Pilots who fly long distances by video goggles need an aircraft that carries a large battery steadily and still has power in hand for wind and climbs. They buy it ready to fly from specialist dealers and fit their own battery. The product is a long-range FPV quadcopter for 8-inch propellers.

It lands on grass, grit and hard ground, in dry weather. Crashes break arms, often far from a workshop, so a pilot must be able to change one with hex keys and no soldering. Dealers want to stock few kinds of spares. Propellers and electronics must follow the trade's common patterns.

The maker builds FPV aircraft with their motors and circuit boards. Assembly is by hand, and it can mould small pieces but not large shells.

| Item | Target or limit |
|---|---|
| Volume | 3,000 a year |
| Load on top, battery included | 2 kg |
| Battery pack | up to 50 wide, 140 mm long |
| Thrust, short bursts | 29 N a rotor |
| Supply | 6S lithium polymer, 21 to 25.2 V; XT60 plug, 60 A steady |
| Mass without battery | 529 g at most |
| Stowed, propellers off, antenna on | 350 x 350 x 120 mm at most |
| Propeller fitting | 5 mm shaft, M5 nut |
| Motor fitting | four M3 on a 19 mm circle |
| Controller boards | M3 on a 30.5 mm square |
| Camera | 19 mm wide, two M2 side screws; tilts 0 to 40 degrees by hand |
| Video transmitter | 2.5 W, 36 mm square, M3 on a 30.5 mm square |
| Video antenna | SMA, 98 mm long |
| Radio receiver | 915 MHz, dipole at least 25 mm clear of any conducting part of the frame |
| Arm change | hex keys only, no soldering |

The designer's answer:

I start with weight. With 2 kg on top and at least 0.56 kg of aircraft, the rotors hold up about 25 N, or 6.3 N each. Full thrust is 4 x 29 = 116 N, 4.6 times the weight. The battery is most of that weight, so it must sit over the middle and the discs must leave room for it.

**Placing four 200 mm discs**

An X layout leaves the pack and the camera between the discs. A square with a 338 mm wheelbase has sides of 239 mm. The front discs then start about 21 degrees off the camera's axis, and a 50 x 140 pack clears the discs by only 7 mm. I stretch the layout sideways to 258 x 218 mm. Now the discs start at 30 degrees and the pack's corners clear them by 11 mm. The price is the gap between front and rear discs, which falls to 18 mm. A 160 degree lens still sees the propellers at both sides of the picture, and I accept that.

An antenna standing upright on the tail would end 31 + 98 = 129 mm above the ground, over the limit of 120. Leaning back to 43 degrees above level it ends at 103 mm, between the rear discs.

**Arms that come off**

One flat cross would be stiff, but a single broken arm would scrap it, and everything would have to come off to change it. I use four separate arms, all alike: turned over, an arm serves the other diagonal, so the dealer stocks one spare. Tubes would save weight but need clamps and motor seats at their ends. A flat arm needs only a flat plate over its root.

The arm is 3K carbon-epoxy laminate, 6 mm thick and 15.4 mm wide just outside its clamp. There, 29 N x 125 mm over a section modulus of 92 mm³ gives 39 MPa, against about 500 for the laminate. Stiffness decides the thickness. At 6 mm the tip rises about 1.3 mm at full thrust; at 4 mm it would rise 3.4 times as far, which is too soft for steady control. Past the motor the arm runs on into a pointed guard.

Each root lies between the floor (3 mm) and a clamp plate (2 mm), and left and right roots end 0.2 mm apart at the middle line. The two screws of an arm keep it from pivoting. They sit almost side by side across it, so they resist lift by prying. The root's inner end bears on the floor about 10 mm behind them, and 29 x 148 / 10 gives about 430 N on the pair. M3 screws bear that easily, but the floor needs help. A 3 mm brace in the shape of an X lies under it, on the same screws. I estimate about 100 MPa at worst in the plates, to be confirmed by loading a frame.

All thirteen plates of an aircraft are routed from sheet. That needs no moulds, and asks only that inside corners have at least the cutter's radius.

**Height between floor and roof**

The two controller boards stand on silicone grommets over four M3 screws. The screws end 24 mm above the floor, so I set the roof at 25 mm. Eight aluminium standoffs carry it: four long ones at nose and tail, and four of 17 mm on the clamp plates, where the inner arm screws end in them. The roof's screws are countersunk, so the pack lies flat.

The camera hangs between two 2.5 mm side plates. Friction under its M2 screws holds the tilt. Each plate's tab presses into the floor and its shoulder stands 0.05 mm over the standoffs, so closing the roof clamps it.

**Propeller and motor**

With two blades, 29 N at this diameter would need about 24,500 rpm. Three blades do it at about 20,000 rpm, with a tip speed of 209 m/s. The torque is then about 0.37 N m, an estimate to be checked on a thrust stand. The propellers are PA6-GF30, two of each hand. At 12,000 a year they deserve injection moulds.

The propeller sits directly on an outrunner, because a gear stage would add mass and wear. At 1,280 rpm per volt the motor gives 7.5 mN m an ampere, so full thrust takes 49 A. Turning at 20,000 rpm uses 15.6 V, which leaves 5 V for losses on an empty pack. Hovering at full load takes 0.08 N m, half the steady rating of 0.16.

The stator, 28 x 10 mm, is bought wound. The base and bell cap are turned and milled from 7075, and the mild steel ring is turned from tube. The ring's 1.2 mm wall carries about 1.8 T. That is high for mild steel, and a thicker wall would add mass at the rim.

Thrust must not hang on a press fit through the balls. The hardened shaft slides through two 685 bearings. An M3 screw and washer at its lower end pull on the lower inner ring, whose outer ring bears on a step in the base. An O-ring under the shaft's collar only preloads the pair. The bell therefore comes off with one screw.

**Current, heat and wires**

Four separate controllers on the arms would cool better, but each would need battery leads along its arm and would be exposed in a crash. One board in the middle drives all four motors. At the steady rating of 21.5 A a winding, with the bridges on for 60% of the time, the pack gives 4 x 21.5 x 0.6 = 52 A. Full throttle takes nearly 200 A and is for seconds only.

Three 18 AWG leads run along each arm under a taped PVC channel and in between the boards. The camera's harness has slack for its tilt. The transmitter's 12 V plug has six ways and the 5 V plugs have four, so they can't be swapped. Battery leads rise at the tail round a bar on the antenna mount, which keeps them off the laminate's edge. That mount and the dipole's holder are moulded in TPU, so they bend in a crash. The transmitter stands on 8 mm posts, with the receiver taped to the floor beneath it.

**Building and repairing it**

Press nuts go in first, then brace, arms, clamps and standoffs. Motors are built and balanced apart, then screwed on. The boards follow, then radio units, tail mounts, camera and roof, with the propellers last. To change an arm, the pilot takes out four motor screws and two arm screws with a 2 mm key, peels off the channel and slides the arm out sideways. The other arm's screws hold the clamp plate meanwhile.

**Against the brief**

- Volume: not shown. The method suits it, as only small pieces need moulds, but the hours to route 39,000 plates and assemble 3,000 aircraft a year must be worked out.
- 2 kg load: met on thrust, 4.6 times the weight. The frame is to be load tested.
- Pack size: met, 11 mm to the discs with the pack centred between the motors.
- 29 N a rotor: to be tested.
- Supply: steadily the plug is within its limit, at 52 A of 60, but nothing yet ends a burst of nearly 200 A (see below). The speed controller's cooling at that current is to be tested. There is no fuse; pulling the plug isolates.
- Mass: missed by at least 35 g. The pieces sum to about 564 g, without the wires and the components on the two boards. Thinner arms would be too soft and smaller motors too weak, so I need the buyer's answer before the first batch: may the limit rise to what a finished aircraft weighs?
- Stowed size: met, 301 x 295 x 103 mm of 350 x 350 x 120.
- Propeller, motor, board, transmitter, antenna and camera fittings: met, with a 5 mm shaft and M5 nut, four M3 on a 19 mm circle, M3 on 30.5 mm squares for the boards and the 36 mm transmitter, an SMA socket, and 19 mm between the side plates with two M2 screws.
- Camera tilt: met, 0 to 40 degrees. Tilted up, the lens's lower rim stands up to 0.9 mm ahead of its guards; level, it is 0.8 mm behind them. The guards on the side plates must reach over 0.9 mm farther forward before release.
- Dipole: met, 32 mm clear of the nearest plate where 25 is asked, once the pilot has snapped it into its holder before flight.
- Arm change: met, with one key.
- Grit: to be tested. The bearings have shields, but the bell is open for cooling and its air gap is only 0.2 mm.
- Grass and hard ground: not shown. The aircraft lands on the heads of the brace's twelve screws. Drops with 2 kg on top must show that the plates hold and the heads still take a key.

The speed controller worries me most. I estimate about 10 W of loss at 21.5 A a motor, which would overheat it in still air. It depends on the airflow of flight, which is untested, as is the peak of nearly 200 A. It must not run at that load on a bench without a fan. So the boards' software needs two limits, which aren't in the model yet; so far the flight controller only warns in the video. The speed controller must cut the motors back before it overheats, and the flight controller, which reads the pack's current, must hold it to the plug's 60 A after the few seconds that plug and leads bear more. Both limits cost power in long climbs. Tests at full load must set the temperature and the seconds, and show that a hover with 2 kg in still air, at half the steady torque, stays clear of both limits. No aircraft goes to a dealer before that. The model is still heavier than the brief allows, and that waits for the buyer's answer.

design.py (build123d, millimetres) builds the pieces and their assembly, and ends with product, the parts list, where each made piece names the folder of its shop programs. Its other words: bodies: what moves as one, the first standing still; joins: how the copies of a body hold; joints: a tree, each at 0 in the pose drawn; holds_by: the pair that keeps a setting, or hand, or load; cables: drawn only; order: each copy with the way it comes from, and how far; show: about six seconds of the product at work; in_place: wound, tied or threaded where it sits; carries: the load of its use; yearly: how many are made in a year; spec: the ratings, loads, sizes and flows of such a product; drives: what moves each axis; tools: tool points with their payload; balances: it walks, flies, swims or balances. Part 1 of 2:

FILE: design.py
"""Long-range FPV quadcopter, 8-inch: carbon frame, four outrunners, two controller boards.

The nose points to -y and the aircraft's left is +x. Corners of plates are (x, y, radius).
"""
import functools
import math

from build123d import *


# ---------------------------------------------------------------- frame
MOTOR_X, MOTOR_Y = 129, 109  # wheelbase 338
ARM_SWEEP = 34
CORNERS = {"front left": (1, -1), "front right": (-1, -1), "rear right": (-1, 1), "rear left": (1, 1)}
BRACE_T, BOTTOM_T, ARM_T, CLAMP_T, TOP_T = 3, 3, 6, 2, 3
SIDE_T, FRONT_LIP_T, REAR_LIP_T = 2.5, 2.5, 1.5
DECK_GAP = 25
BUTTON_H = 1.65  # it rests on the heads of its M3 button screws
Z_BRACE = BUTTON_H
Z_BOTTOM = Z_BRACE + BRACE_T
Z_FLOOR = Z_BOTTOM + BOTTOM_T
Z_ARM_TOP = Z_FLOOR + ARM_T
Z_CLAMP_TOP = Z_ARM_TOP + CLAMP_T
Z_ROOF = Z_FLOOR + DECK_GAP
Z_TOP = Z_ROOF + TOP_T
M3_CLEAR, M3_SINK, M2_CLEAR, PRESS_NUT_HOLE, PRESS_NUT_H = 3.2, 6.8, 2.2, 4.2, 1.5
FRONT_POST, MID_POST, REAR_POST, ARM_NUT = (15.25, -69.5), (10, 35), (10, 85.5), (20, 27)
STACK, SMALL_STACK = 30.5, 20  # standard squares for controller boards
VTX_Y = 61.5
CAMERA_W = 19  # standard micro camera
TAB_Y, SLOT_L, TAB_PRESS, TAB_PLAY, ROOT_PLAY = -76, 6, 0.04, 0.05, 0.1
SIDE_CLAMP = 0.05  # the side plates stand higher than the standoffs, so the front screws clamp them
RELIEF_R = 0.9  # notches at slots, tab and horn let square edges seat
EAR_X, NOTCH_Y = CAMERA_W / 2 + SIDE_T + TAB_PLAY, -73.4
STANDOFF_D, STANDOFF_WAIST, STANDOFF_END, STANDOFF_TAPER, STANDOFF_THREAD = 6, 5, 2.5, 2, 7
SHORT_STANDOFF_L = DECK_GAP - ARM_T - CLAMP_T
VTX_POST_D, VTX_POST_L = 5, 8
TAP_DRILL_M3, EDGE = 2.5, 0.3

TOP_HALF = [(5.5, -68.8, 4), (9.4, NOTCH_Y, 1), (EAR_X + 1, NOTCH_Y, RELIEF_R), (EAR_X + 1, NOTCH_Y - 1.9, RELIEF_R), (EAR_X, NOTCH_Y - 1.9, 0),
            (EAR_X, -77.5, 0.8), (16, -76, 3), (19.6, -71.5, 4), (19.6, -66.5, 4), (14.8, -62, 4),
            (14.6, -42.5, 3), (16.2, -39.5, 3), (16.2, -32.5, 3), (13.5, -29.5, 3), (13.5, 27.5, 3), (16.2, 31, 3), (16.2, 38.5, 3), (12.8, 43, 4),
            (10.4, 69.5, 4), (15.6, 77.5, 3), (14.2, 90, 3), (5.6, 90.5, 2), (5.6, 80, 3)]
LATTICE = [[(1.5, 1.5, 1), (1.5, 13, 1), (11.6, 1.5, 1)],
           [(10, 4.7, 1), (2.1, 14.7, 1), (10, 24.9, 1)],
           [(1.5, 17.2, 1), (1.5, 36, 1), (9.8, 27.7, 1)]]
TAIL_WINDOW = [(3.5, 38.3, 2), (6.8, 41.5, 2), (4.6, 64.8, 2)]
STRAP_SLOT = [(8.3, -44.4, 1), (8.3, -42.1, 1), (2, -39.8, 2)]
NOSE_WINDOW = [(7.4, -68.2, 1), (2.4, -64.2, 1.5), (2.4, -60.8, 1.5), (8, -56.4, 1)]
NOSE_VENT_X, NOSE_VENT_Y, NOSE_VENT_PITCH, NOSE_VENT = 11.3, -53.6, 6.1, (3.2, 2.2)
SMA_HOLE_Y, SMA_HOLE_D, SMA_FLANGE = 74, 6.5, 12.2  # spare seat for a two-hole SMA flange

BOTTOM_HALF = [(5.5, -81, 2), (8, -82.8, 2), (13, -82.6, 4), (17.5, -76.5, 6), (19.8, -70.5, 4), (19, -66, 3), (15.3, -63, 3), (15.3, -43, 4),
               (25.2, -30, 4), (24.6, -23.5, 4), (19.6, -19, 4), (19.4, -12, 3), (16.5, -9, 3), (16.5, 9, 3), (19.4, 12, 3), (19.6, 19, 4),
               (24.6, 23.5, 4), (24.2, 29.5, 4), (18.2, 38, 4), (18.6, 48.5, 3), (11.5, 54.5, 4), (11.5, 68.5, 4), (18.6, 74.5, 3), (18.6, 79.5, 3),
               (14.4, 83, 2), (14.4, 89.8, 3.5)]
BOTTOM_WINDOWS = [[(2, -63.5, 1.5), (9, -66.5, 1.5), (11.8, -61, 1.5), (11.5, -54.5, 1.5), (2, -57.5, 1.5)],
                  [(1.5, -54, 1.5), (10, -51, 1.5), (10, -42, 1.5), (1.5, -43, 1.5)],
                  [(1.5, -25, 1.5), (6, -25, 1.5), (11, -19, 1.5), (7, -13, 1.5), (1.5, -13, 1.5)],
                  [(1.5, 25, 1.5), (6, 25, 1.5), (11, 19, 1.5), (7, 13, 1.5), (1.5, 13, 1.5)],
                  [(1.5, 43, 1.5), (7.5, 43, 1.5), (6.5, 55, 1.5), (1.5, 55, 1.5)],
                  [(1.5, 58, 1.5), (7, 58, 1.5), (7, 68, 1.5), (1.5, 68, 1.5)]]
CAMERA_WINDOW = [(4, -78.3, 1.5), (6.5, -70, 1.5)]
FLOOR_WINDOWS = [[(5.5, -6, 2), (5.5, 6, 2)], [(5, 73.5, 2), (4, 83, 2)]]
BRACE_QUARTER = [(8.5, 0, 6), (18.3, 14.2, 3), (18.3, 21.3, 4), (23.1, 25.6, 3), (23.1, 28.4, 3), (13.5, 39.5, 4), (7, 39.5, 3), (3.5, 36, 4)]
BRACE_WINDOW = [(0, 7, 2), (16, 29.5, 2), (-16, 29.5, 2)]
CLAMP_HALF = [(7.5, 31, 4), (20, 20, 4), (27, 27.5, 4), (23.5, 34.5, 4), (14.5, 41.5, 4), (7, 41, 3), (4, 38.8, 3)]
FRONT_LIP_HALF = [(5, -82.8, 2), (7.5, -85.8, 1.5), (12, -85, 4), (18, -78, 8), (20.6, -69, 3), (17, -63.8, 2), (12.5, -64.5, 2), (10, -69, 2), (8, -79.5, 2)]
REAR_LIP_HALF = [(15, 90.8, 3.5), (15, 81.2, 3), (7, 81.2, 2), (4.5, 85, 2)]
# side plate, as (y, z above the floor, radius): foot with tab, guard beside the lens, horn beside the top plate's ear
TAB_FRONT, TAB_BACK = TAB_Y - (SLOT_L + TAB_PRESS) / 2, TAB_Y + (SLOT_L + TAB_PRESS) / 2
TAB_H, HORN_H, SHOULDER_H = 2.8, 2.8, DECK_GAP + SIDE_CLAMP
SIDE_OUTLINE = [(TAB_FRONT, -TAB_H, 0.5), (TAB_FRONT, 1, RELIEF_R), (TAB_FRONT - 2, 1, RELIEF_R), (TAB_FRONT - 2, 0, 0), (-82.8, 0, 0.3), (-82.8, 2.6, 2),
                (-78.8, 9.6, 2), (-88.6, 15.4, 1.5), (-85.8, 20.8, 8), (-79.2, DECK_GAP + HORN_H, 1.5), (NOTCH_Y, DECK_GAP + HORN_H, 0.5),
                (NOTCH_Y, DECK_GAP - 1, RELIEF_R), (NOTCH_Y + 2, DECK_GAP - 1, RELIEF_R), (NOTCH_Y + 2, SHOULDER_H, 0), (-69, SHOULDER_H, 0.3), (-69.6, 13, 6),
                (-71.5, 5, 4), (-69, 0, 0.2), (TAB_BACK + 2, 0, 0), (TAB_BACK + 2, 1, RELIEF_R), (TAB_BACK, 1, RELIEF_R), (TAB_BACK, -TAB_H, 0.5)]

ARM_ROOT = [(30, 32.6, 10), (24.6, 23.4, 4), (18.5, 21.8, 3), (7, 31.2, 3), (ROOT_PLAY, 31.2, 0.5), (ROOT_PLAY, 39, 0.5), (7, 40.2, 4), (14.5, 40.8, 8)]
# the arm's end, along and across from the motor's axis: lobes round the screws, then the guard
ARM_END = [(-15, 6.5, 5), (-8.8, 12, 3), (-4, 11.4, 3), (0, 9.2, 3), (4, 11.4, 3), (8.6, 11.6, 3), (11.8, 9.3, 4), (19.5, 6.2, 12)]
ARM_TIP, ARM_TIP_R = 27.5, 3.2
GUARD_WINDOW = [(10.6, -4.6, 1.7), (21, 0, 1.7), (10.6, 4.6, 1.7)]
MOTOR_PCD, SHAFT_CLEAR_D = 19, 8  # standard motor face: four M3 on a 19 circle
SLEEVE_FROM, SLEEVE_L, SLEEVE_W, SLEEVE_H, SLEEVE_WALL, SLEEVE_CHAMFER, SLEEVE_FOOT = 21, 101, 8.8, 3.3, 0.6, 1, 1.2
WIRE_D, WIRE_PITCH = 2.3, 2.4  # 18 AWG silicone wire

# ---------------------------------------------------------------- motor, heights from the arm
FOOT_H, FOOT_HUB_D, LUG_D = 4, 16, 6.2
TUBE_D, SEAT_D, SEAT_H, TUBE_TOP = 13, 15, 6, 16
BEARING_D, BEARING_W, BEARING_INNER, STEP_BORE, Z_LOW_BEARING = 11, 5, 6.9, 9.6, 2.5  # bearing 685
BALL_D, BALL_PCD, RACE_PLAY = 1.6, 8, 0.01
BEARING_SEAT = BEARING_D - 0.01  # N7
Z_HIGH_BEARING = TUBE_TOP - BEARING_W
STATOR_D, STATOR_H, TEETH, YOKE_D, TOOTH_W, SHOE_T, SLOT_GAP = 28, 10, 12, 16.6, 2.4, 1, 1.7
END_TURN, COIL_FROM, COIL_STEP, COIL_WIDTHS = 1.5, 8.4, 1.45, (4.2, 5, 5.7)
POLES, AIR_GAP, MAGNET_H, MAGNET_W, GLUE_GAP = 14, 0.2, 11, 5, 0.02
BELL_D, RING_BORE, RING_PRESS, Z_RING, RING_H = 33, 30.6, 0.06, 5, 13.6
# The ring is the magnets' return path: its wall of 1.2 carries 1.8 T, with 1.15 T in the gap.
COMB_H, COMB_SLOT = 1.4, MAGNET_W + 0.06  # the cap's teeth space the magnets
Z_MAGNET = SEAT_H + (STATOR_H - MAGNET_H) / 2
Z_CAP = Z_MAGNET + MAGNET_H
SPIGOT_H = Z_RING + RING_H - Z_CAP
CAP_RECESS_D, CAP_RECESS_H, CAP_RIM_H, CAP_H, CAP_HUB_D, CAP_CONE_H = 29, 1.8, 2.8, 7, 13.6, 5.8
SERRATIONS, SERRATION_DEPTH, SERRATION_FROM = 15, 0.3, 3.6  # they grip the propeller's hub
SPOKES, SPOKE_W, WINDOW_IN, WINDOW_OUT, WINDOW_R = 5, 2, 7.6, 14.4, 1.3
SHAFT_D, SHAFT_PRESS, COLLAR_D, SHAFT_TOP, PROP_THREAD_L = 5, 0.03, 7.6, 38.5, 9  # standard propeller shaft: 5 mm, M5
JOURNAL_D = SHAFT_D - 0.01  # ground to g6: it slides through both bearings by hand, and the bell comes off again
WASHER_T, SHAFT_THREAD, SHAFT_HOLE, TIP_HOLE_D, TIP_HOLE_L = 0.5, 6.5, 8, 2, 6
# Thrust goes from the shaft's screw through its steel washer into the lower inner ring. The O-ring under the collar only preloads the pair;
# its shim is picked from 0.1 to 0.5 for a squeeze of 0.25 to 0.35.
O_RING_CORD, O_RING_GAP, SHIM_D, SHIM_T = 1.5, 1.2, 8, 0.2
Z_SHAFT, Z_COLLAR = Z_LOW_BEARING, TUBE_TOP + SHIM_T + O_RING_GAP
Z_PROP = Z_CAP + CAP_H

# ---------------------------------------------------------------- propeller
# 8 x 4 x 3: 29 N for 0.37 N m at just under 20,000 rpm. The sections' centres lie on one line, so a blade's 570 N hardly bends it: 35 MPa at most.
HUB_D, HUB_H, HUB_BORE, DRAFT = 13, 7, 5.03, 0.7
HUB_CORES, HUB_CORE_D, HUB_CORE_L = 6, 1.7, 5  # under the nut
BLADES, CAMBER, TAIL_LAND = 3, 0.04, 0.4
# radius, leading edge (across, high), trailing edge (across, high), thickness; the first rows flare into the hub
BLADE_ROWS = [(3, 4.6, 4.5, -4.6, 2.0, 5.4), (5.5, 5.0, 4.7, -4.8, 1.9, 5.2), (7, 5.4, 5.2, -4.9, 1.7, 4.3), (8.5, 5.8, 5.6, -5.1, 1.5, 3.7),
              (11, 6.6, 6.1, -5.6, 1.2, 3.3), (17, 9.0, 7.1, -6.9, 0.7, 2.8), (27, 11.7, 7.9, -7.9, 0.5, 2.3), (39, 12.9, 7.9, -8.0, 0.6, 2.0),
              (53, 12.6, 7.2, -7.1, 1.3, 1.7), (69, 11.1, 6.2, -5.7, 2.3, 1.4), (86, 8.5, 5.3, -4.2, 2.9, 1.2), (96, 6.4, 4.8, -3.4, 3.1, 1.1),
              (98.5, 5.2, 4.6, -3.2, 3.2, 1.0), (100, 2.8, 4.2, -3.1, 3.2, 1.0)]
BLADE_STATIONS = [3, 5.5, 7, 8.5, 11, 15, 20, 26, 32, 39, 46, 53, 61, 69, 77, 84, 89, 93, 96, 98, 99.2, 100]
PROP_ANGLE = {1: 29, -1: 33}  # 1 turns anticlockwise, seen from above
NUT_AF, NUT_FLANGE_D, NUT_H = 8, 11.8, 7.1

# ---------------------------------------------------------------- boards and radio units
BOARD_T, BOARD_W, BOARD_R = 1.6, 38, 3.5
GROMMET_HOLE, GROMMET_D, GROMMET_SHORT, GROMMET_LONG, GROMMET_SQUEEZE = 4, 5.5, 3, 4.5, 0.4  # the long ends meet between the boards
Z_ESC = Z_FLOOR + PRESS_NUT_H + GROMMET_SHORT
Z_FC = Z_ESC + BOARD_T + 2 * GROMMET_LONG
ESC_W, ESC_WING, ESC_TAB_W, ESC_TAB_Y = 42, 12.5, 24, 26.5
PHASE_X, PHASE_YS, PHASE_HOLE = 19.1, (2.1, 6.2, 10.3), 1.5
BATTERY_PAD, BATTERY_HOLE = (3.6, 21.7), 3.4
CAP_PAD, CAP_HOLE, CAP_D, CAP_L, CAP_Y, CAP_LEG = (2.5, 24.4), 0.9, 10, 16, 25.5, 0.6  # 2.5 stays free at its vent
CAP_BED, CAP_BED_Y, CAP_LIFT = (6, 6.5), 35, 0.8  # foam tape between the can and the clamp plate
Z_CAPACITOR = Z_CLAMP_TOP + CAP_LIFT + CAP_D / 2
SOCKET_L, SOCKET_H, PLUG_OUT, PLUG_IN, PLUG_GRIP = 4.25, 2.9, 2, 3, 0.06  # JST SH, 1.0 pitch
CAMERA_SOCKET, RX_SOCKET, VTX_SOCKET = (4.2, -BOARD_W / 2 + 1), (-8.7, BOARD_W / 2 - 1), (7.7, BOARD_W / 2 - 1)  # mouths
VTX_WAYS, VTX_LEAD_X = 6, 8.7  # the 12 V plug has six ways and the 5 V plugs four, so they can't be swapped
LINK_SOCKET = (0, -BOARD_W / 2 + 1)
USB_X, USB_PEG, USB_PEG_D = -15.3, (2.6, 2.89), 0.65  # USB-C socket on the right side
VTX_W, VTX_BOARD_T, VTX_BODY_W, VTX_BODY_L, VTX_SINK_H, VTX_SHIELD = 36, 1.2, 24.4, 35, 5, (22, 17, 1.6)
VTX_SCREW, VTX_SCREW_HEAD = (9.6, 14.6), (3.4, 0.7)  # the transmitter's own screws
MMCX_D, MMCX_PIN, MMCX_IN, MMCX_OUT, MMCX_FERRULE = 3.6, 2.4, 3, 1.8, 6  # standard MMCX socket and right-angle plug
VTX_MMCX_Y = -9.5  # on the left side
Z_VTX = Z_FLOOR + VTX_POST_L
RECEIVER, RECEIVER_Y = (18, 11, 4.5), 56.5  # on the floor, under the transmitter
CAMERA_Y, CAMERA_Z, CAMERA_TILT, CAMERA_MAX = -75.8, 22.5, 22, 40
CAMERA_STOP = 85  # flown at 0 to 40; loosened, it swings up until the lens meets the top plate
CAMERA_FRONT, CAMERA_BACK, CAMERA_LID, CAMERA_WASHER_T, LENS_D, LENS_L = 3, 8, 2, 0.3, 14, 8.5
SMA_Y, SMA_Z, ANTENNA_RISE, SMA_D, SMA_AF, SMA_PITCH = 93.1, 31, 43, 6.35, 8, 0.706  # SMA: 1/4-36
SMA_FACE, SMA_LOCK_H, SMA_HEX_H, SMA_NUT_FROM, SMA_NUT_TO = 6.4, 1.6, 3, 2, 8  # from the pad; the plug seats on the socket's face
ANTENNA_L, ANTENNA_CAP_D, ANTENNA_STEM_D = 98, 14, 3
PLUG_Y, PLUG_Z, PLUG_LEAN, PLUG_PINS = 93.6, 61, 15, 7.2  # XT60
LEAD_D, LEAD_Z = 4, 26.9  # 12 AWG; its height under the tail
STACK_NUT_AF, STACK_NUT_HEX, STACK_NUT_H = 5.5, 2.4, 4

# ---------------------------------------------------------------- tail mounts
COLLAR_OD, COLLAR_ID, COLLAR_TAPER, HOLDER_H = 9, 6.05, 0.35, 5
PAD_T, PAD_W, PAD_UP, PAD_DOWN, PAD_BOSS_D, TUBE_OD, TUBE_ID, TUBE_L = 3, 18, 5, 7.5, 10.4, 7, 2.4, 4.8
POCKET_AF, POCKET_UP, POCKET_DOWN, CHEEK_T = SMA_AF + 0.1, 4, 6.5, 2.5  # the pocket grips four flats of the socket's hexagon
# A bar keeps the battery leads off the top plate's edge, and they are tied to its tab
TIE_Y, TIE_W, TIE_T, TIE_HEAD, LEAD_BAR_Y, LEAD_TAB_T = 75.7, 2.5, 1, (4.4, 3.6), 77.2, 1.5
Z_LEAD_TAB = LEAD_Z + LEAD_D / 2
LEAD_BAR = [(LEAD_BAR_Y, Z_LEAD_TAB + 0.4, 0), (80.1, 31, 3), (81.4, Z_ROOF, 0), (LEAD_BAR_Y, Z_ROOF, 0)]
DIPOLE_SLIT, DIPOLE_HUB = 1.6, (4.2, 121.4)  # the dipole's arms snap in from above, and its hub lies in the fork
TONGUE_W, TONGUE_END, DIPOLE_Y, DIPOLE_Z, DIPOLE_HOLE, COAX_SLOT = 9.5, 127.5, 124, 3.3, 2.6, 2.2
TONGUE_SIDE = [(85.5, Z_FLOOR, 0), (91.3, Z_FLOOR, 0), (91.3, 0.3, 1), (TONGUE_END, 0.3, 2.5), (TONGUE_END, 6.2, 3), (114.5, 6.2, 0), (114.5, 7.2, 0.5),
               (111, 7.2, 0.5), (111, 3.4, 0), (97, 3.4, 2), (93.5, Z_FLOOR + HOLDER_H, 2), (85.5, Z_FLOOR + HOLDER_H, 0)]

UP = (Align.CENTER, Align.CENTER, Align.MIN)
DOWN = (Align.CENTER, Align.CENTER, Align.MAX)


# ---------------------------------------------------------------- helpers
def outline(corners):
    """A face through (x, y, radius) corners."""
    points = [Vector(x, y) for x, y, _ in corners]
    ends = []
    for k, (here, corner) in enumerate(zip(points, corners)):
        back, on = (points[k - 1] - here).normalized(), (points[(k + 1) % len(points)] - here).normalized()
        half, r = math.radians(back.get_angle(on)) / 2, corner[2]
        reach = r / math.tan(half)
        ends.append((here + back * reach, here + (back + on).normalized() * (r / math.sin(half) - r), here + on * reach, r))
    edges = []
    for (first, middle, last, r), following in zip(ends, ends[1:] + ends[:1]):
        if r:
            edges.append(Edge.make_three_point_arc(first, middle, last))
        edges.append(Edge.make_line(last, following[0]))
    face = Face(Wire(edges))
    return face if face.normal_at().Z > 0 else -face


def flipped(corners, sx=-1, sy=1):
    return [(sx * x, sy * y, r) for x, y, r in corners]


def both_sides(half):
    return half + flipped(half)[::-1]


def pair(x, y):
    return [(x, y), (-x, y)]


def four(x, y, middle=0):
    return [(sx * x, middle + sy * y) for sx, sy in CORNERS.values()]


def turned(x, y, angle):
    a = math.radians(angle)
    return x * math.cos(a) - y * math.sin(a), x * math.sin(a) + y * math.cos(a)


def on_arm(x, y):
    """A point of the rear left corner, along and across its arm from the motor's axis."""
    return turned(x - MOTOR_X, y - MOTOR_Y, -ARM_SWEEP)


def half_section(points):
    """A face through (radius, height) points, to be revolved about z."""
    return Plane.XZ * outline([(r, z, 0) for r, z in points])


POSTS = pair(*FRONT_POST) + four(*MID_POST) + pair(*REAR_POST)
STACK_HOLES = four(STACK / 2, STACK / 2)
VTX_HOLES = four(STACK / 2, STACK / 2, VTX_Y)
MOTOR_HOLES = [turned(MOTOR_PCD / 2, 0, 45 + 90 * k) for k in range(4)]
SIDE_X = (CAMERA_W + SIDE_T) / 2


# ---------------------------------------------------------------- carbon plates
def make_top_plate():
    with BuildPart() as plate:
        with BuildSketch():
            add(outline(both_sides(TOP_HALF)))
            for sx, sy in CORNERS.values():
                add([outline(flipped(window, sx, sy)) for window in LATTICE], mode=Mode.SUBTRACT)
            for window in (both_sides(TAIL_WINDOW), both_sides(STRAP_SLOT), NOSE_WINDOW, flipped(NOSE_WINDOW)):
                add(outline(window), mode=Mode.SUBTRACT)
            for side in (1, -1):
                with Locations([(side * NOSE_VENT_X, NOSE_VENT_Y + k * NOSE_VENT_PITCH) for k in (-1, 0, 1)]):
                    SlotOverall(*NOSE_VENT, rotation=side * 20, mode=Mode.SUBTRACT)
        extrude(amount=TOP_T)
        with Locations((0, SMA_HOLE_Y)):
            Hole(SMA_HOLE_D / 2)
        with Locations(pair(SMA_FLANGE / 2, SMA_HOLE_Y)):
            Hole(M2_CLEAR / 2)
        with Locations([(x, y, TOP_T) for x, y in POSTS]):
            CounterSinkHole(M3_CLEAR / 2, M3_SINK / 2, counter_sink_angle=90)
    return plate.part


def make_bottom_plate():
    with BuildPart() as plate:
        with BuildSketch():
            add(outline(both_sides(BOTTOM_HALF)))
            for window in BOTTOM_WINDOWS:
                add([outline(window), outline(flipped(window))], mode=Mode.SUBTRACT)
            add([outline(both_sides(window)) for window in (CAMERA_WINDOW, *FLOOR_WINDOWS)], mode=Mode.SUBTRACT)
            with Locations(pair(SIDE_X, TAB_Y)):  # slots for the side plates' tabs
                Rectangle(SIDE_T + TAB_PLAY, SLOT_L, mode=Mode.SUBTRACT)
                with GridLocations(SIDE_T + TAB_PLAY, SLOT_L - 2 * RELIEF_R, 2, 2):
                    Circle(RELIEF_R, mode=Mode.SUBTRACT)
        extrude(amount=BOTTOM_T)
        with Locations(POSTS + four(*ARM_NUT) + VTX_HOLES + four(SMALL_STACK / 2, SMALL_STACK / 2)):
            Hole(M3_CLEAR / 2)
        with Locations(STACK_HOLES):
            Hole(PRESS_NUT_HOLE / 2)
    return plate.part


def make_brace_plate():
    """The X that doubles the floor; the eight arm screws and the four stack screws tie it on"""
    half = flipped(BRACE_QUARTER[:0:-1], 1, -1) + BRACE_QUARTER
    with BuildPart() as plate:
        with BuildSketch():
            add(outline(both_sides(half)))
            add([outline(flipped(BRACE_WINDOW, 1, sy)) for sy in (1, -1)], mode=Mode.SUBTRACT)
        extrude(amount=BRACE_T)
        with Locations(four(*MID_POST) + four(*ARM_NUT) + STACK_HOLES + four(SMALL_STACK / 2, SMALL_STACK / 2)):
            Hole(M3_CLEAR / 2)
    return plate.part


def make_arm():
    """Drawn for the rear left corner; turned over, it serves the other diagonal."""
    root = [(*on_arm(x, y), r) for x, y, r in ARM_ROOT]
    with BuildPart() as arm:
        with BuildSketch():
            add(outline(root + ARM_END + [(ARM_TIP, 0, ARM_TIP_R)] + flipped(ARM_END, 1, -1)[::-1]))
            add(outline(GUARD_WINDOW), mode=Mode.SUBTRACT)
        extrude(amount=ARM_T)
        Hole(SHAFT_CLEAR_D / 2)
        with Locations(MOTOR_HOLES + [on_arm(*MID_POST), on_arm(*ARM_NUT)]):
            Hole(M3_CLEAR / 2)
    return arm.part


def make_clamp_plate():
    with BuildPart() as plate:
        extrude(outline(both_sides(CLAMP_HALF)), CLAMP_T)
        with Locations(pair(*MID_POST)):
            Hole(M3_CLEAR / 2)
        with Locations(pair(*ARM_NUT)):
            Hole(PRESS_NUT_HOLE / 2)
    return plate.part


def make_front_lip():
    with BuildPart() as lip:
        extrude(outline(both_sides(FRONT_LIP_HALF)), FRONT_LIP_T)
        with Locations(pair(*FRONT_POST)):
            Hole(M3_CLEAR / 2)
    return lip.part


def make_rear_lip():
    with BuildPart() as lip:
        extrude(outline(both_sides(REAR_LIP_HALF)), REAR_LIP_T)
        with Locations(pair(*REAR_POST)):
            Hole(M3_CLEAR / 2)
    return lip.part


def make_side_plate():
    with BuildPart() as plate:
        extrude(outline(SIDE_OUTLINE), SIDE_T)
        with Locations((CAMERA_Y, CAMERA_Z - Z_FLOOR)):
            Hole(M2_CLEAR / 2)
    return plate.part


# ---------------------------------------------------------------- standoffs
def standoff_side(length):
    """The waisted outside, from the lower end up."""
    r, waist = STANDOFF_D / 2, STANDOFF_WAIST / 2
    lower = [(r - EDGE, 0), (r, EDGE), (r, STANDOFF_END), (waist, STANDOFF_END + STANDOFF_TAPER)]
    return lower + [(x, length - z) for x, z in lower[::-1]]


def standoff(length):
    with BuildPart() as post:
        revolve(half_section([(TAP_DRILL_M3 / 2, 0), *standoff_side(length), (TAP_DRILL_M3 / 2, length)]), Axis.Z)
        Cylinder(1.5, STANDOFF_THREAD, align=UP, mode=Mode.SUBTRACT)
        with Locations((0, 0, length)):
            Cylinder(1.5, STANDOFF_THREAD, align=DOWN, mode=Mode.SUBTRACT)
    return post.part


def make_long_standoff():
    return standoff(DECK_GAP)


def make_short_standoff():
    return standoff(SHORT_STANDOFF_L)


def make_transmitter_post():
    with BuildPart() as post:
        Cylinder(VTX_POST_D / 2, VTX_POST_L, align=UP)
        chamfer(post.edges().filter_by(GeomType.CIRCLE), EDGE)
        Hole(1.5)
    return post.part


# ---------------------------------------------------------------- motor
BASE_SIDE = [(SEAT_D / 2, FOOT_H), (SEAT_D / 2, SEAT_H), (TUBE_D / 2 - GLUE_GAP, SEAT_H), (TUBE_D / 2 - GLUE_GAP, TUBE_TOP - EDGE), (TUBE_D / 2 - EDGE, TUBE_TOP)]
BASE_BORE = [(BEARING_D / 2 + 0.2, TUBE_TOP), (BEARING_SEAT / 2, TUBE_TOP - EDGE), (BEARING_SEAT / 2, Z_HIGH_BEARING), (STEP_BORE / 2, Z_HIGH_BEARING),
             (STEP_BORE / 2, Z_LOW_BEARING + BEARING_W), (BEARING_SEAT / 2, Z_LOW_BEARING + BEARING_W), (BEARING_SEAT / 2, EDGE), (BEARING_D / 2 + EDGE, 0)]
CAP_TOP = [(BELL_D / 2, SPIGOT_H), (BELL_D / 2, CAP_RIM_H - EDGE), (BELL_D / 2 - EDGE, CAP_RIM_H), (WINDOW_OUT + 0.4, CAP_RIM_H),
           (CAP_HUB_D / 2 + 0.6, CAP_CONE_H), (CAP_HUB_D / 2, CAP_H)]


def make_motor_base():
    with BuildPart() as base:
        with BuildSketch() as foot:
            Circle(FOOT_HUB_D / 2)
            for angle in (45, -45):
                SlotCenterToCenter(MOTOR_PCD, LUG_D, rotation=angle)
            fillet([v for v in foot.vertices() if abs(math.hypot(v.X, v.Y) - FOOT_HUB_D / 2) < 0.01 and abs(v.Y) > 0.01], 2.5)
        extrude(amount=FOOT_H)
        revolve(half_section([(0, FOOT_H), *BASE_SIDE, (0, TUBE_TOP)]), Axis.Z)
        revolve(half_section([(0, TUBE_TOP), *BASE_BORE, (0, 0)]), Axis.Z, mode=Mode.SUBTRACT)
        with Locations(MOTOR_HOLES):
            Hole(1.5)
    return base.part


def make_stator_core():
    with BuildPart() as core:
        with BuildSketch():
            Circle(STATOR_D / 2)
            Circle(STATOR_D / 2 - SHOE_T, mode=Mode.SUBTRACT)
            with PolarLocations(STATOR_D / 2, TEETH, start_angle=180 / TEETH):
                Rectangle(4 * SHOE_T, SLOT_GAP, mode=Mode.SUBTRACT)
            with PolarLocations(0, TEETH):
                Rectangle((STATOR_D - SHOE_T) / 2, TOOTH_W, align=(Align.MIN, Align.CENTER))
            Circle(YOKE_D / 2)
            Circle(TUBE_D / 2, mode=Mode.SUBTRACT)
        extrude(amount=STATOR_H)
    return core.part


def make_stator_winding():
    """Twelve coils, joined by the ring of their links under the yoke."""
    with BuildPart() as coil:
        for k, width in enumerate(COIL_WIDTHS):
            with BuildSketch(Plane.YZ.offset(COIL_FROM + k * COIL_STEP)):
                with Locations((0, STATOR_H / 2)):
                    RectangleRounded(width, STATOR_H + 2 * END_TURN - 0.3 * (2 - k), width / 2 - 0.5)
                    Rectangle(TOOTH_W, STATOR_H, mode=Mode.SUBTRACT)
            extrude(amount=COIL_STEP)
    with BuildPart() as winding:
        with PolarLocations(0, TEETH):
            add(coil.part)
        revolve(half_section([(COIL_FROM - 0.6, -0.9), (COIL_FROM + 0.5, -0.9), (COIL_FROM + 0.5, -0.1), (COIL_FROM - 0.6, -0.1)]), Axis.Z)
    return winding.part


def make_bell_cap():
    spigot, deep = (RING_BORE + RING_PRESS) / 2, CAP_H - SERRATION_DEPTH
    with BuildPart() as groove:
        with BuildSketch(Plane.YZ.offset(SERRATION_FROM)):
            Polygon((0, deep), (0.5, deep + 0.5), (-0.5, deep + 0.5), align=None)
        extrude(amount=WINDOW_IN - SERRATION_FROM)
        with Locations((SERRATION_FROM, 0, deep)):
            Cone(0, 0.5, 0.5, align=UP)
    with BuildPart() as cap:
        revolve(half_section([(spigot - EDGE, -COMB_H), (spigot, EDGE - COMB_H), (spigot, SPIGOT_H), *CAP_TOP, (SHAFT_D / 2, CAP_H), (SHAFT_D / 2, CAP_RECESS_H + EDGE),
                              (SHAFT_D / 2 + EDGE, CAP_RECESS_H), (CAP_RECESS_D / 2, CAP_RECESS_H), (CAP_RECESS_D / 2, -COMB_H)]), Axis.Z)
        with PolarLocations(spigot, POLES):
            Box(4, COMB_SLOT, COMB_H, align=DOWN, mode=Mode.SUBTRACT)
        extrude(bell_windows(), CAP_H, mode=Mode.SUBTRACT)
        with PolarLocations(0, SERRATIONS):
            add(groove.part, mode=Mode.SUBTRACT)
    return cap.part


def bell_windows():
    with BuildSketch() as windows:
        Circle(WINDOW_OUT)
        Circle(WINDOW_IN, mode=Mode.SUBTRACT)
        with PolarLocations(0, SPOKES):
            Rectangle(BELL_D, SPOKE_W, align=(Align.MIN, Align.CENTER), mode=Mode.SUBTRACT)
        fillet(windows.vertices(), WINDOW_R)
    return windows.sketch


def make_rotor_ring():
    with BuildPart() as ring:
        Cylinder(BELL_D / 2, RING_H, align=UP)
        Hole(RING_BORE / 2)
    return ring.part


def make_arc_magnet():
    inner, outer = STATOR_D / 2 + AIR_GAP, RING_BORE / 2 - GLUE_GAP
    with BuildPart() as magnet:
        with BuildSketch():
            Circle(outer)
            Circle(inner, mode=Mode.SUBTRACT)
            Rectangle(BELL_D, MAGNET_W, align=(Align.MIN, Align.CENTER), mode=Mode.INTERSECT)
        extrude(amount=MAGNET_H)
    return magnet.part


def shaft_side():
    """From the lower end up: journal, collar, seat of the bell, seat of the propeller, thread."""
    r, seat, collar, top = SHAFT_D / 2, (SHAFT_D + SHAFT_PRESS) / 2, COLLAR_D / 2, Z_CAP + CAP_RECESS_H
    return [(r - EDGE, Z_SHAFT), (JOURNAL_D / 2, Z_SHAFT + EDGE), (JOURNAL_D / 2, Z_COLLAR), (collar, Z_COLLAR), (collar, top), (seat, top), (seat, Z_PROP - 0.5),
            (r, Z_PROP - 0.5), (r, SHAFT_TOP - 0.6), (r - 0.6, SHAFT_TOP)]


def make_motor_shaft():
    tip, core = TIP_HOLE_D / 2, TAP_DRILL_M3 / 2
    with BuildPart() as shaft:
        revolve(half_section([*shaft_side(), (tip, SHAFT_TOP), (tip, SHAFT_TOP - TIP_HOLE_L), (0, SHAFT_TOP - TIP_HOLE_L - 0.6 * tip),
                              (0, Z_SHAFT + SHAFT_HOLE + 0.6 * core), (core, Z_SHAFT + SHAFT_HOLE), (core, Z_SHAFT + SHAFT_THREAD),
                              (1.5, Z_SHAFT + SHAFT_THREAD), (1.5, Z_SHAFT)]), Axis.Z)
    return shaft.part


# ---------------------------------------------------------------- propeller
def blade_row(radius):
    """The row at this radius, on a smooth curve through BLADE_ROWS."""
    rows = BLADE_ROWS
    k = max(i for i in range(len(rows) - 1) if rows[i][0] <= radius)
    span = rows[k + 1][0] - rows[k][0]
    t = (radius - rows[k][0]) / span

    def slope(i, c):
        rates = [(rows[j + 1][c] - rows[j][c]) / (rows[j + 1][0] - rows[j][0]) for j in (max(i - 1, 0), min(i, len(rows) - 2))]
        return 2 * rates[0] * rates[1] / sum(rates) if rates[0] * rates[1] > 0 else 0

    return [(1 + 2 * t) * (1 - t) ** 2 * rows[k][c] + t * (1 - t) ** 2 * span * slope(k, c) + t * t * (3 - 2 * t) * rows[k + 1][c]
            + t * t * (t - 1) * span * slope(k + 1, c) for c in range(1, 6)]


def blade_line(radius, side, steps=10):
    """Points from the round nose to the thin tail: side 1 is the upper face, -1 the lower, 0 the camber line."""
    lead_y, lead_z, trail_y, trail_z, thick = blade_row(radius)
    points = []
    for k in range(steps + 1):
        t = (k / steps) ** 2
        depth = TAIL_LAND * t + (thick - TAIL_LAND / 3) * 2.6 * math.sqrt(t) * (1 - t)
        rise = 4 * t * (1 - t) * CAMBER * (lead_y - trail_y) * min(radius / 25, 1)
        points.append((lead_y + (trail_y - lead_y) * t, lead_z + (trail_z - lead_z) * t + rise + side * depth / 2))
    return points


@functools.cache
def make_propeller_ccw():
    with BuildPart() as blade:
        for radius in BLADE_STATIONS:
            aerofoil = [(radius, y, z) for y, z in blade_line(radius, 1)[:0:-1] + blade_line(radius, -1)]
            skin = Edge.make_spline(aerofoil, parameters=list(range(len(aerofoil))))
            add(Face(Wire([skin, Edge.make_line(aerofoil[-1], aerofoil[0])])))
        loft()
    lean = math.tan(math.radians(DRAFT))
    with BuildPart() as propeller:
        Cone(HUB_D / 2 + HUB_H * lean, HUB_D / 2, HUB_H, rotation=(0, 0, 180), align=UP)
        with PolarLocations(0, BLADES):
            add(blade.part)
        Hole(HUB_BORE / 2)
        with Locations((0, 0, HUB_H)), PolarLocations((HUB_D + HUB_BORE) / 4, HUB_CORES, start_angle=180 / HUB_CORES):
            Cone(HUB_CORE_D / 2, HUB_CORE_D / 2 + HUB_CORE_L * lean, HUB_CORE_L, align=DOWN, mode=Mode.SUBTRACT)
    return propeller.part


def make_propeller_cw():
    with BuildPart() as propeller:
        add(make_propeller_ccw())
        mirror(about=Plane.XZ, mode=Mode.REPLACE)
    return propeller.part


# ---------------------------------------------------------------- sleeve, tail mounts, boards
def sleeve_section():
    """A channel that is laid over the three leads and taped down by its feet, as (across, high) corners."""
    w, t, c = SLEEVE_W / 2, SLEEVE_WALL, SLEEVE_CHAMFER
    outside = [(w + SLEEVE_FOOT, 0), (w + SLEEVE_FOOT, t), (w, t), (w, SLEEVE_H - c), (w - c, SLEEVE_H)]
    inside = [(w - t, 0), (w - t, SLEEVE_H - c - 0.2), (w - c - 0.2, SLEEVE_H - t)]
    return outside + [(-y, z) for y, z in outside[::-1] + inside] + inside[::-1]


def make_wire_sleeve():
    with BuildPart() as sleeve:
        with BuildSketch(Plane.YZ):
            Polygon(*sleeve_section(), align=None)
        extrude(amount=SLEEVE_L)
    return sleeve.part


SMA_PLACE = Pos(0, SMA_Y, SMA_Z) * Rot(ANTENNA_RISE - 90, 0, 0)  # z runs up the antenna from the face of its pad
EAR = (SMA_PLACE * Pos(0, PAD_DOWN, 0.8)).position


def make_antenna_mount():
    low, pad, tube = Z_FLOOR + HOLDER_H, Plane(SMA_PLACE), EAR
    with BuildPart() as mount:
        with BuildSketch(pad):
            with Locations((0, (PAD_DOWN - PAD_UP) / 2)):
                Rectangle(PAD_W, PAD_UP + PAD_DOWN)
        extrude(amount=-PAD_T)
        for side in (1, -1):  # cheeks from the collars to the pad
            with BuildSketch(Plane.YZ.offset(side * (PAD_W - CHEEK_T) / 2)):
                Polygon((REAR_POST[1], 19), (REAR_POST[1] + 4, 19), (tube.Y, tube.Z - 2), (tube.Y, tube.Z), (REAR_POST[1] + 4, Z_ROOF - 1), (REAR_POST[1], Z_ROOF - 1), align=None)
            extrude(amount=CHEEK_T / 2, both=True)
        with BuildSketch(pad.offset(-PAD_T)):
            with Locations((0, (POCKET_DOWN - POCKET_UP) / 2)):
                Rectangle(PAD_W - CHEEK_T, POCKET_UP + POCKET_DOWN)
            RegularPolygon(POCKET_AF / 2, 6, major_radius=False, rotation=30, mode=Mode.SUBTRACT)
            Rectangle(POCKET_AF, POCKET_DOWN, align=(Align.CENTER, Align.MIN), mode=Mode.SUBTRACT)  # open below, where the core draws out
        extrude(amount=-SMA_HEX_H)
        extrude(Plane.YZ * outline(LEAD_BAR), PAD_W / 2, both=True)
        with Locations([(x, LEAD_BAR_Y, Z_ROOF) for x, _ in pair((PAD_W - CHEEK_T) / 2, 0)]):  # webs from the bar to the collars
            Box(CHEEK_T, REAR_POST[1] - LEAD_BAR_Y, Z_ROOF - LEAD_BAR[0][1], align=(Align.CENTER, Align.MIN, Align.MAX))
        with Locations((0, TIE_Y + 0.2, Z_LEAD_TAB)):
            Box(2 * LEAD_D, TIE_W + 2.4, LEAD_TAB_T, align=UP)
        split(bisect_by=Plane.XY.offset(Z_ROOF), keep=Keep.BOTTOM)
        with Locations([(x, y, low) for x, y in pair(*REAR_POST)]):
            Cylinder(COLLAR_OD / 2, Z_ROOF - low, align=UP)
            Cone((COLLAR_ID + COLLAR_TAPER) / 2, COLLAR_ID / 2, Z_ROOF - low, align=UP, mode=Mode.SUBTRACT)
        with Locations(pad):
            Cylinder(PAD_BOSS_D / 2, PAD_T, align=DOWN)
            Cylinder(SMA_HOLE_D / 2, PAD_T, align=DOWN, mode=Mode.SUBTRACT)
        for side in (1, -1):  # ears for antenna tubes
            with Locations(Pos(side * (PAD_W / 2 + 0.5 - TUBE_L / 2), tube.Y, tube.Z) * Rot(0, 90, 0)):
                Cylinder(TUBE_OD / 2, TUBE_L)
                Cylinder(TUBE_ID / 2, TUBE_L, mode=Mode.SUBTRACT)
    return mount.part


def make_dipole_holder():
    with BuildPart() as holder:
        extrude(Plane.YZ * outline(TONGUE_SIDE), TONGUE_W / 2, both=True)
        with BuildSketch(Plane.XY.offset(Z_FLOOR)):
            with Locations((0, REAR_POST[1])):
                SlotCenterToCenter(2 * REAR_POST[0], COLLAR_OD)
            with Locations(pair(*REAR_POST)):
                Circle(COLLAR_ID / 2, mode=Mode.SUBTRACT)
        extrude(amount=HOLDER_H)
        with Locations(Pos(0, DIPOLE_Y, DIPOLE_Z) * Rot(0, 90, 0)):
            Hole(DIPOLE_HOLE / 2)
        with Locations((0, 96, 1.8)):  # groove for the dipole's lead
            Box(COAX_SLOT, DIPOLE_Y + 1 - 96, 8, align=(Align.CENTER, Align.MIN, Align.MIN), mode=Mode.SUBTRACT)
        with Locations((0, DIPOLE_HUB[1], 0)):
            Box(DIPOLE_HUB[0], TONGUE_END - DIPOLE_HUB[1], 8, align=(Align.CENTER, Align.MIN, Align.MIN), mode=Mode.SUBTRACT)
        with BuildSketch(Plane.YZ):
            with Locations((DIPOLE_Y, DIPOLE_Z)):
                slit = [(DIPOLE_SLIT / 2, 0), (DIPOLE_SLIT / 2, 1.8), (DIPOLE_SLIT / 2 + 0.7, 3.2)]
                Polygon(*slit, *[(-y, z) for y, z in slit[::-1]], align=None)
        extrude(amount=TONGUE_W, both=True, mode=Mode.SUBTRACT)
        with Locations((0, 117, 5)):  # notch for a cable tie
            Box(TONGUE_W, 2.6, 4, align=UP, mode=Mode.SUBTRACT)
    return holder.part


ESC_HALF = [(BOARD_W / 2, -BOARD_W / 2, BOARD_R), (BOARD_W / 2, -ESC_WING, 0.6), (ESC_W / 2, -ESC_WING, 0.6), (ESC_W / 2, ESC_WING, 0.6), (BOARD_W / 2, ESC_WING, 0.6),
            (BOARD_W / 2, BOARD_W / 2, BOARD_R), (ESC_TAB_W / 2, BOARD_W / 2, 1), (ESC_TAB_W / 2, ESC_TAB_Y, 1.5)]
FC_HALF = [(BOARD_W / 2, -BOARD_W / 2, BOARD_R), (BOARD_W / 2, BOARD_W / 2, BOARD_R)]


def make_speed_controller():
    with BuildPart() as board:
        extrude(outline(both_sides(ESC_HALF)), BOARD_T)
        for places, d in ((STACK_HOLES, GROMMET_HOLE), (pair(*BATTERY_PAD), BATTERY_HOLE), (pair(*CAP_PAD), CAP_HOLE),
                          ([p for y in PHASE_YS for p in four(PHASE_X, y)], PHASE_HOLE)):
            with Locations(places):
                Hole(d / 2)
    return board.part


def make_flight_controller():
    with BuildPart() as board:
        extrude(outline(both_sides(FC_HALF)), BOARD_T)
        with Locations(STACK_HOLES):
            Hole(GROMMET_HOLE / 2)
        with Locations([(USB_X + USB_PEG[0], side * USB_PEG[1]) for side in (1, -1)]):
            Hole(USB_PEG_D / 2)
    return board.part


# ---------------------------------------------------------------- bought parts
def hex_socket(across, top, depth):
    with BuildPart() as socket:
        with BuildSketch(Plane.XY.offset(top)):
            RegularPolygon(across / 2, 6, major_radius=False)
        extrude(amount=-depth)
    return socket.part


def button_screw(length):
    """ISO 7380 M3"""
    with BuildPart() as screw:
        with BuildSketch(Plane.XZ):
            with BuildLine():
                Polyline((1.3, BUTTON_H), (0, BUTTON_H), (0, -length), (1.15, -length), (1.5, 0.35 - length), (1.5, 0), (2.85, 0), (2.85, 0.25))
                RadiusArc((2.85, 0.25), (1.3, BUTTON_H), -3.2)
            make_face()
        revolve(axis=Axis.Z)
        add(hex_socket(2, BUTTON_H, 1.1), mode=Mode.SUBTRACT)
    return screw.part


def make_top_screw():
    """ISO 10642 M3x8"""
    with BuildPart() as screw:
        revolve(half_section([(0, 0), (3.36, 0), (1.5, -1.86), (1.5, -7.7), (1.2, -8), (0, -8)]), Axis.Z)
        add(hex_socket(2, 0, 1.2), mode=Mode.SUBTRACT)
    return screw.part


def make_camera_screw():
    """ISO 4762 M2x6"""
    with BuildPart() as screw:
        revolve(half_section([(0, 2), (1.75, 2), (1.9, 1.8), (1.9, 0), (1, 0), (1, -5.76), (0.76, -6), (0, -6)]), Axis.Z)
        add(hex_socket(1.5, 2, 1), mode=Mode.SUBTRACT)
    return screw.part


def ring(bore, outside, height):
    with BuildPart() as piece:
        Cylinder(outside / 2, height, align=UP)
        Hole(bore / 2)
    return piece.part


def hexagon(bore, across, height):
    with BuildPart() as piece:
        with BuildSketch():
            RegularPolygon(across / 2, 6, major_radius=False)
        extrude(amount=height)
        revolve(half_section([(bore / 2, 0), (across / 2, 0), (across * 0.6, across * 0.06), (across * 0.6, height - across * 0.06), (across / 2, height),
                              (bore / 2, height)]), Axis.Z, mode=Mode.INTERSECT)
    return piece.part


def make_press_nut():
    with BuildPart() as nut:
        Cylinder(3.15, PRESS_NUT_H, align=UP)
        Cylinder(PRESS_NUT_HOLE / 2, 0.9, align=DOWN)
        Hole(1.5)
    return nut.part


def make_propeller_nut():
    with BuildPart() as nut:
        add(hexagon(SHAFT_D, NUT_AF, 5.2))
        revolve(half_section([(2.5, 0), (NUT_FLANGE_D / 2, 0), (NUT_FLANGE_D / 2, 0.9), (3.9, 1.7), (3.9, NUT_H - 0.7), (3.2, NUT_H), (2.5, NUT_H)]), Axis.Z)
    return nut.part


def make_bearing_outer_ring():
    """With its row of balls, and the shields, which lie back from the faces."""
    with BuildPart() as outer:
        add(ring(STEP_BORE, BEARING_D, BEARING_W))
        with Locations((0, 0, EDGE)):
            add(ring(BEARING_INNER + 0.1, STEP_BORE, BEARING_W - 2 * EDGE))
        with Locations((0, 0, BEARING_W / 2)):
            Torus(BALL_PCD / 2, BALL_D / 2)
    return outer.part


def make_bearing_inner_ring():
    """The balls run in its groove and hold it both ways."""
    with BuildPart() as inner:
        add(ring(SHAFT_D, BEARING_INNER, BEARING_W))
        with Locations((0, 0, BEARING_W / 2)):
            Torus(BALL_PCD / 2, BALL_D / 2 + RACE_PLAY, mode=Mode.SUBTRACT)
    return inner.part


def make_o_ring():
    with BuildPart() as o_ring:
        Torus((SHAFT_D + O_RING_CORD) / 2, O_RING_CORD / 2)
    return o_ring.part


def make_stack_nut():
    """ISO 10511 M3"""
    with BuildPart() as nut:
        add(hexagon(3, STACK_NUT_AF, STACK_NUT_HEX))
        revolve(half_section([(1.5, STACK_NUT_HEX), (2.6, STACK_NUT_HEX), (2.6, STACK_NUT_H - 0.4), (2.2, STACK_NUT_H), (1.5, STACK_NUT_H)]), Axis.Z)
    return nut.part


def make_grommet():
    with BuildPart() as grommet:
        r, waist, low, high = GROMMET_D / 2, GROMMET_HOLE / 2, -GROMMET_SHORT, BOARD_T + GROMMET_LONG
        revolve(half_section([(1.5, low), (r - 0.5, low), (r, low + 0.8), (r, 0), (waist, 0), (waist, BOARD_T), (r, BOARD_T), (r, high - 0.8),
                              (r - 0.5, high), (1.5, high)]), Axis.Z)
    return grommet.part


def plug_tongue(ways, grip=0):
    """The keyed part of a JST SH plug that goes into its socket; the mouth looks to -y."""
    with BuildSketch(Plane.XZ) as tongue:
        with Locations((0, SOCKET_H / 2)):
            Rectangle(ways + 0.4, 1.9)
        with Locations((0, 1)):
            Rectangle(ways + 1.2 + grip, 0.6)
    return tongue.sketch

def socket(ways):
    with BuildPart() as piece:
        Box(ways + 2, SOCKET_L, SOCKET_H, align=(Align.CENTER, Align.MIN, Align.MIN))
        extrude(plug_tongue(ways), -PLUG_IN, mode=Mode.SUBTRACT)
    return piece.part


def plug(ways):
    with BuildPart() as piece:
        with Locations((0, 0, SOCKET_H / 2)):
            Box(ways + 1.8, PLUG_OUT, SOCKET_H - 0.4, align=(Align.CENTER, Align.MAX, Align.CENTER))
        extrude(plug_tongue(ways, PLUG_GRIP), -PLUG_IN)
    return piece.part


def make_capacitor():
    """It lies along y; its legs are bent down through the speed controller."""
    high = Z_CAPACITOR - Z_ESC
    with BuildPart() as capacitor:
        with Locations(Pos(0, CAP_Y, high) * Rot(-90, 0, 0)):
            Cylinder(CAP_D / 2, CAP_L, align=UP)
        fillet(capacitor.edges().filter_by(GeomType.CIRCLE), 0.6)
        for x, y in pair(*CAP_PAD):
            with BuildLine():
                FilletPolyline((x, y, -0.8), (x, y, high), (x, CAP_Y + 1, high), radius=0.8)
            with BuildSketch(Plane.XY.offset(-0.8)):
                with Locations((x, y)):
                    Circle(CAP_LEG / 2)
            sweep()
    return capacitor.part


def make_capacitor_pad():
    """As the can presses it."""
    with BuildPart() as pad:
        Box(*CAP_BED, 2 * CAP_LIFT, align=UP)
        with Locations(Pos(0, 0, CAP_LIFT + CAP_D / 2) * Rot(90, 0, 0)):
            Cylinder(CAP_D / 2, CAP_L, mode=Mode.SUBTRACT)
    return pad.part


def make_lead_tie():
    """Drawn tight round both battery leads and the mount's tab, with its head on the left."""
    def loop(grown):
        w, low, high = LEAD_D + grown, -LEAD_D - grown, LEAD_TAB_T + grown
        return outline(both_sides([(w, low, LEAD_D / 2 + grown), (w, high, grown)]))

    with BuildPart() as tie:
        with BuildSketch(Plane.XZ):
            add(loop(TIE_T))
            add(loop(0), mode=Mode.SUBTRACT)
        extrude(amount=TIE_W / 2, both=True)
        with Locations((LEAD_D, -0.8, 0)):
            Box(TIE_HEAD[1], TIE_HEAD[0], TIE_HEAD[1], align=(Align.MIN, Align.CENTER, Align.CENTER))
    return tie.part


def make_camera():
    """The lens looks to -y from the axis of the two side screws."""
    front = CAMERA_FRONT + LENS_L
    with BuildPart() as camera:
        with BuildSketch(Plane.XZ.offset(CAMERA_FRONT)):
            RectangleRounded(CAMERA_W, CAMERA_W, 2.5)
        extrude(amount=-CAMERA_FRONT - CAMERA_BACK)
        chamfer(camera.faces().sort_by(Axis.Y)[0].edges(), 0.6)
        with BuildSketch(Plane.XZ.offset(CAMERA_LID - CAMERA_BACK)):  # seam of the back cover
            RectangleRounded(CAMERA_W + 1, CAMERA_W + 1, 2.5)
            RectangleRounded(CAMERA_W - 0.6, CAMERA_W - 0.6, 2.2, mode=Mode.SUBTRACT)
        extrude(amount=0.3, mode=Mode.SUBTRACT)
        r = LENS_D / 2
        revolve(outline([(0, 0, 0), (r - 1, 0, 0), (r - 1, -CAMERA_FRONT - 2, 0), (r, -CAMERA_FRONT - 2.6, 0), (r, -front, 0.8), (r - 1.8, -front, 0),
                         (4, 0.9 - front, 0), (0, 0.9 - front, 0)]), Axis.Y)
        for side in (1, -1):
            with Locations(Pos(side * CAMERA_W / 2, 0, 0) * Rot(0, side * 90, 0)):
                Hole(1, 3.5)
    return camera.part


def make_camera_glass():
    front = 0.9 - CAMERA_FRONT - LENS_L
    with BuildPart() as glass:
        with BuildSketch():
            with BuildLine():
                Polyline((0, front - 0.9), (0, front), (3.8, front))
                RadiusArc((3.8, front), (0, front - 0.9), 8.5)
            make_face()
        revolve(axis=Axis.Y)
    return glass.part


VTX_MMCX = Pos((VTX_BODY_W - 1) / 2 + MMCX_OUT, VTX_MMCX_Y, VTX_SINK_H / 2) * Rot(0, 90, 0)  # the socket's mouth, on the heat sink


def make_transmitter_board():
    with BuildPart() as board:
        with BuildSketch():
            RectangleRounded(VTX_W, VTX_W, 2.7)
            with Locations(pair(VTX_W / 2, 0)):
                RectangleRounded(3, 22, 1.4, mode=Mode.SUBTRACT)
        extrude(amount=VTX_BOARD_T)
        with Locations(STACK_HOLES):
            Hole(M3_CLEAR / 2)
    return board.part


def make_transmitter_sink():
    with BuildPart() as sink:
        Box(VTX_BODY_W - 1, VTX_W - 2, VTX_SINK_H, align=UP)
        with Locations((0, 0, 1)), GridLocations(2.8, 0, 7, 1):
            Box(1.4, VTX_W, VTX_SINK_H - 2, align=UP, mode=Mode.SUBTRACT)
        with Locations((VTX_LEAD_X, 2 - VTX_W / 2, 0)):  # the harness's socket and plug as one block
            Box(6, 4, SOCKET_H, align=UP)
        with Locations(VTX_MMCX):
            Cylinder(MMCX_D / 2, MMCX_OUT, align=DOWN)
            Cylinder(MMCX_PIN / 2, MMCX_IN, align=DOWN, mode=Mode.SUBTRACT)
    return sink.part


def make_pigtail_plug():
    """Its pin points to -z and its ferrule to +y."""
    with BuildPart() as angle:
        Box(MMCX_D, MMCX_D, MMCX_D, align=UP)
        Cylinder((MMCX_PIN + PLUG_GRIP / 3) / 2, MMCX_IN - 0.2, align=DOWN)
        with Locations(Pos(0, MMCX_D / 2, MMCX_D / 2) * Rot(-90, 0, 0)):
            Cylinder(MMCX_PIN / 2, MMCX_FERRULE, align=UP)
    return angle.part


def make_transmitter_deck():
    with BuildPart() as deck:
        with BuildSketch():
            RectangleRounded(VTX_BODY_W, VTX_BODY_L, 1.5)
        extrude(amount=VTX_BOARD_T)
    return deck.part


def make_deck_screw():
    """Only its head is drawn"""
    with BuildPart() as screw:
        Cylinder(VTX_SCREW_HEAD[0] / 2, VTX_SCREW_HEAD[1], align=UP)
        fillet(screw.edges().sort_by(Axis.Z)[-1], 0.4)
        add(hex_socket(1.3, VTX_SCREW_HEAD[1], 0.4), mode=Mode.SUBTRACT)
    return screw.part


def make_transmitter_shield():
    with BuildPart() as shield:
        Box(*VTX_SHIELD, align=UP)
        fillet(shield.edges().group_by(Axis.Z)[-1], 0.5)
    return shield.part


def make_receiver():
    """The socket for the dipole's plug looks out of the open left side."""
    with BuildPart() as receiver:
        Box(*RECEIVER, align=UP)
        fillet(receiver.edges().filter_by(Axis.X), 1.5)
        with Locations(Pos(RECEIVER[0] / 2 + MMCX_IN, 0, RECEIVER[2] / 2) * Rot(0, 90, 0)):
            Cylinder(MMCX_D / 2, MMCX_IN, align=DOWN)
            Cylinder(MMCX_PIN / 2, MMCX_IN, align=DOWN, mode=Mode.SUBTRACT)
    return receiver.part


def make_antenna_socket():
    with BuildPart() as bulkhead:
        with Locations(Pos(0, 0, -PAD_T - SMA_HEX_H) * Rot(0, 0, 30)):
            add(hexagon(2, SMA_AF, SMA_HEX_H))
        revolve(half_section([(0, SMA_FACE), (SMA_D / 2, SMA_FACE), (SMA_D / 2, -PAD_T), (1.7, -PAD_T), (1.7, -PAD_T - 5), (0, -PAD_T - 5)]), Axis.Z)
    return bulkhead.part


def make_antenna_nut():
    with BuildPart() as nut:
        with Locations((0, 0, SMA_NUT_FROM)):
            add(hexagon(2, SMA_AF, SMA_NUT_TO - SMA_NUT_FROM))
        Cylinder(SMA_D / 2, SMA_FACE, align=UP, mode=Mode.SUBTRACT)
    return nut.part


def make_antenna():
    stem, cap, top = ANTENNA_STEM_D / 2, ANTENNA_CAP_D / 2, ANTENNA_L
    with BuildPart() as antenna:
        revolve(Plane.XZ * outline([(0, SMA_NUT_TO, 0), (2.4, SMA_NUT_TO, 0), (2.4, 14, 0), (stem, 25, 0), (stem, top - 16, 0), (2.2, top - 15, 0), (2.2, top - 10, 0),
                                    (cap, top - 8.2, 0.8), (cap, top, 0.8), (0, top, 0)]), Axis.Z)
    return antenna.part


def xt60_section(width, depth):
    """Two corners are cut off, so that the plug goes in one way only."""
    w, d, c = width / 2, depth / 2, depth * 0.3
    return outline([(w, d, 0.6), (c - w, d, 0.6), (-w, d - c, 0.6), (-w, c - d, 0.6), (c - w, -d, 0.6), (w, -d, 0.6)])


def make_battery_plug():
    with BuildPart() as housing:
        loft([xt60_section(14.6, 7.6), Pos(0, 0, 9) * xt60_section(16.4, 9)])
        extrude(Pos(0, 0, 9) * xt60_section(17.2, 9.6), 2.5)
        extrude(Pos(0, 0, 11.5) * xt60_section(15.8, 8.2), 12.5)
        extrude(Pos(0, 0, 16.5) * xt60_section(14, 6.6), 7.5, mode=Mode.SUBTRACT)
        with Locations([(0.8, side * 8.2 / 2, 13.4) for side in (1, -1)]):  # finger grips
            Box(11, 0.8, 1.6, mode=Mode.SUBTRACT)
        with Locations(pair(PLUG_PINS / 2, 0)):
            Cylinder(2.1, 6, align=UP, mode=Mode.SUBTRACT)
            add(make_battery_pin(), mode=Mode.SUBTRACT)
    return housing.part


def make_battery_pin():
    """Solder cup, the collar that holds it in the housing, and the 3.5 contact."""
    with BuildPart() as pin:
        revolve(half_section([(0, 10), (1.6, 10), (1.6, 6), (2.1, 6), (2.1, 12), (2.5, 12), (2.5, 13), (1.75, 13), (1.75, 23.5), (0, 23.5)]), Axis.Z)
        fillet(pin.edges().sort_by(Axis.Z)[-1], 0.9)
    return pin.part


# ---------------------------------------------------------------- places
def heading(sx, sy):
    return math.degrees(math.atan2(sy * math.sin(math.radians(ARM_SWEEP)), sx * math.cos(math.radians(ARM_SWEEP))))


OVER = Rot(180, 0, 0)
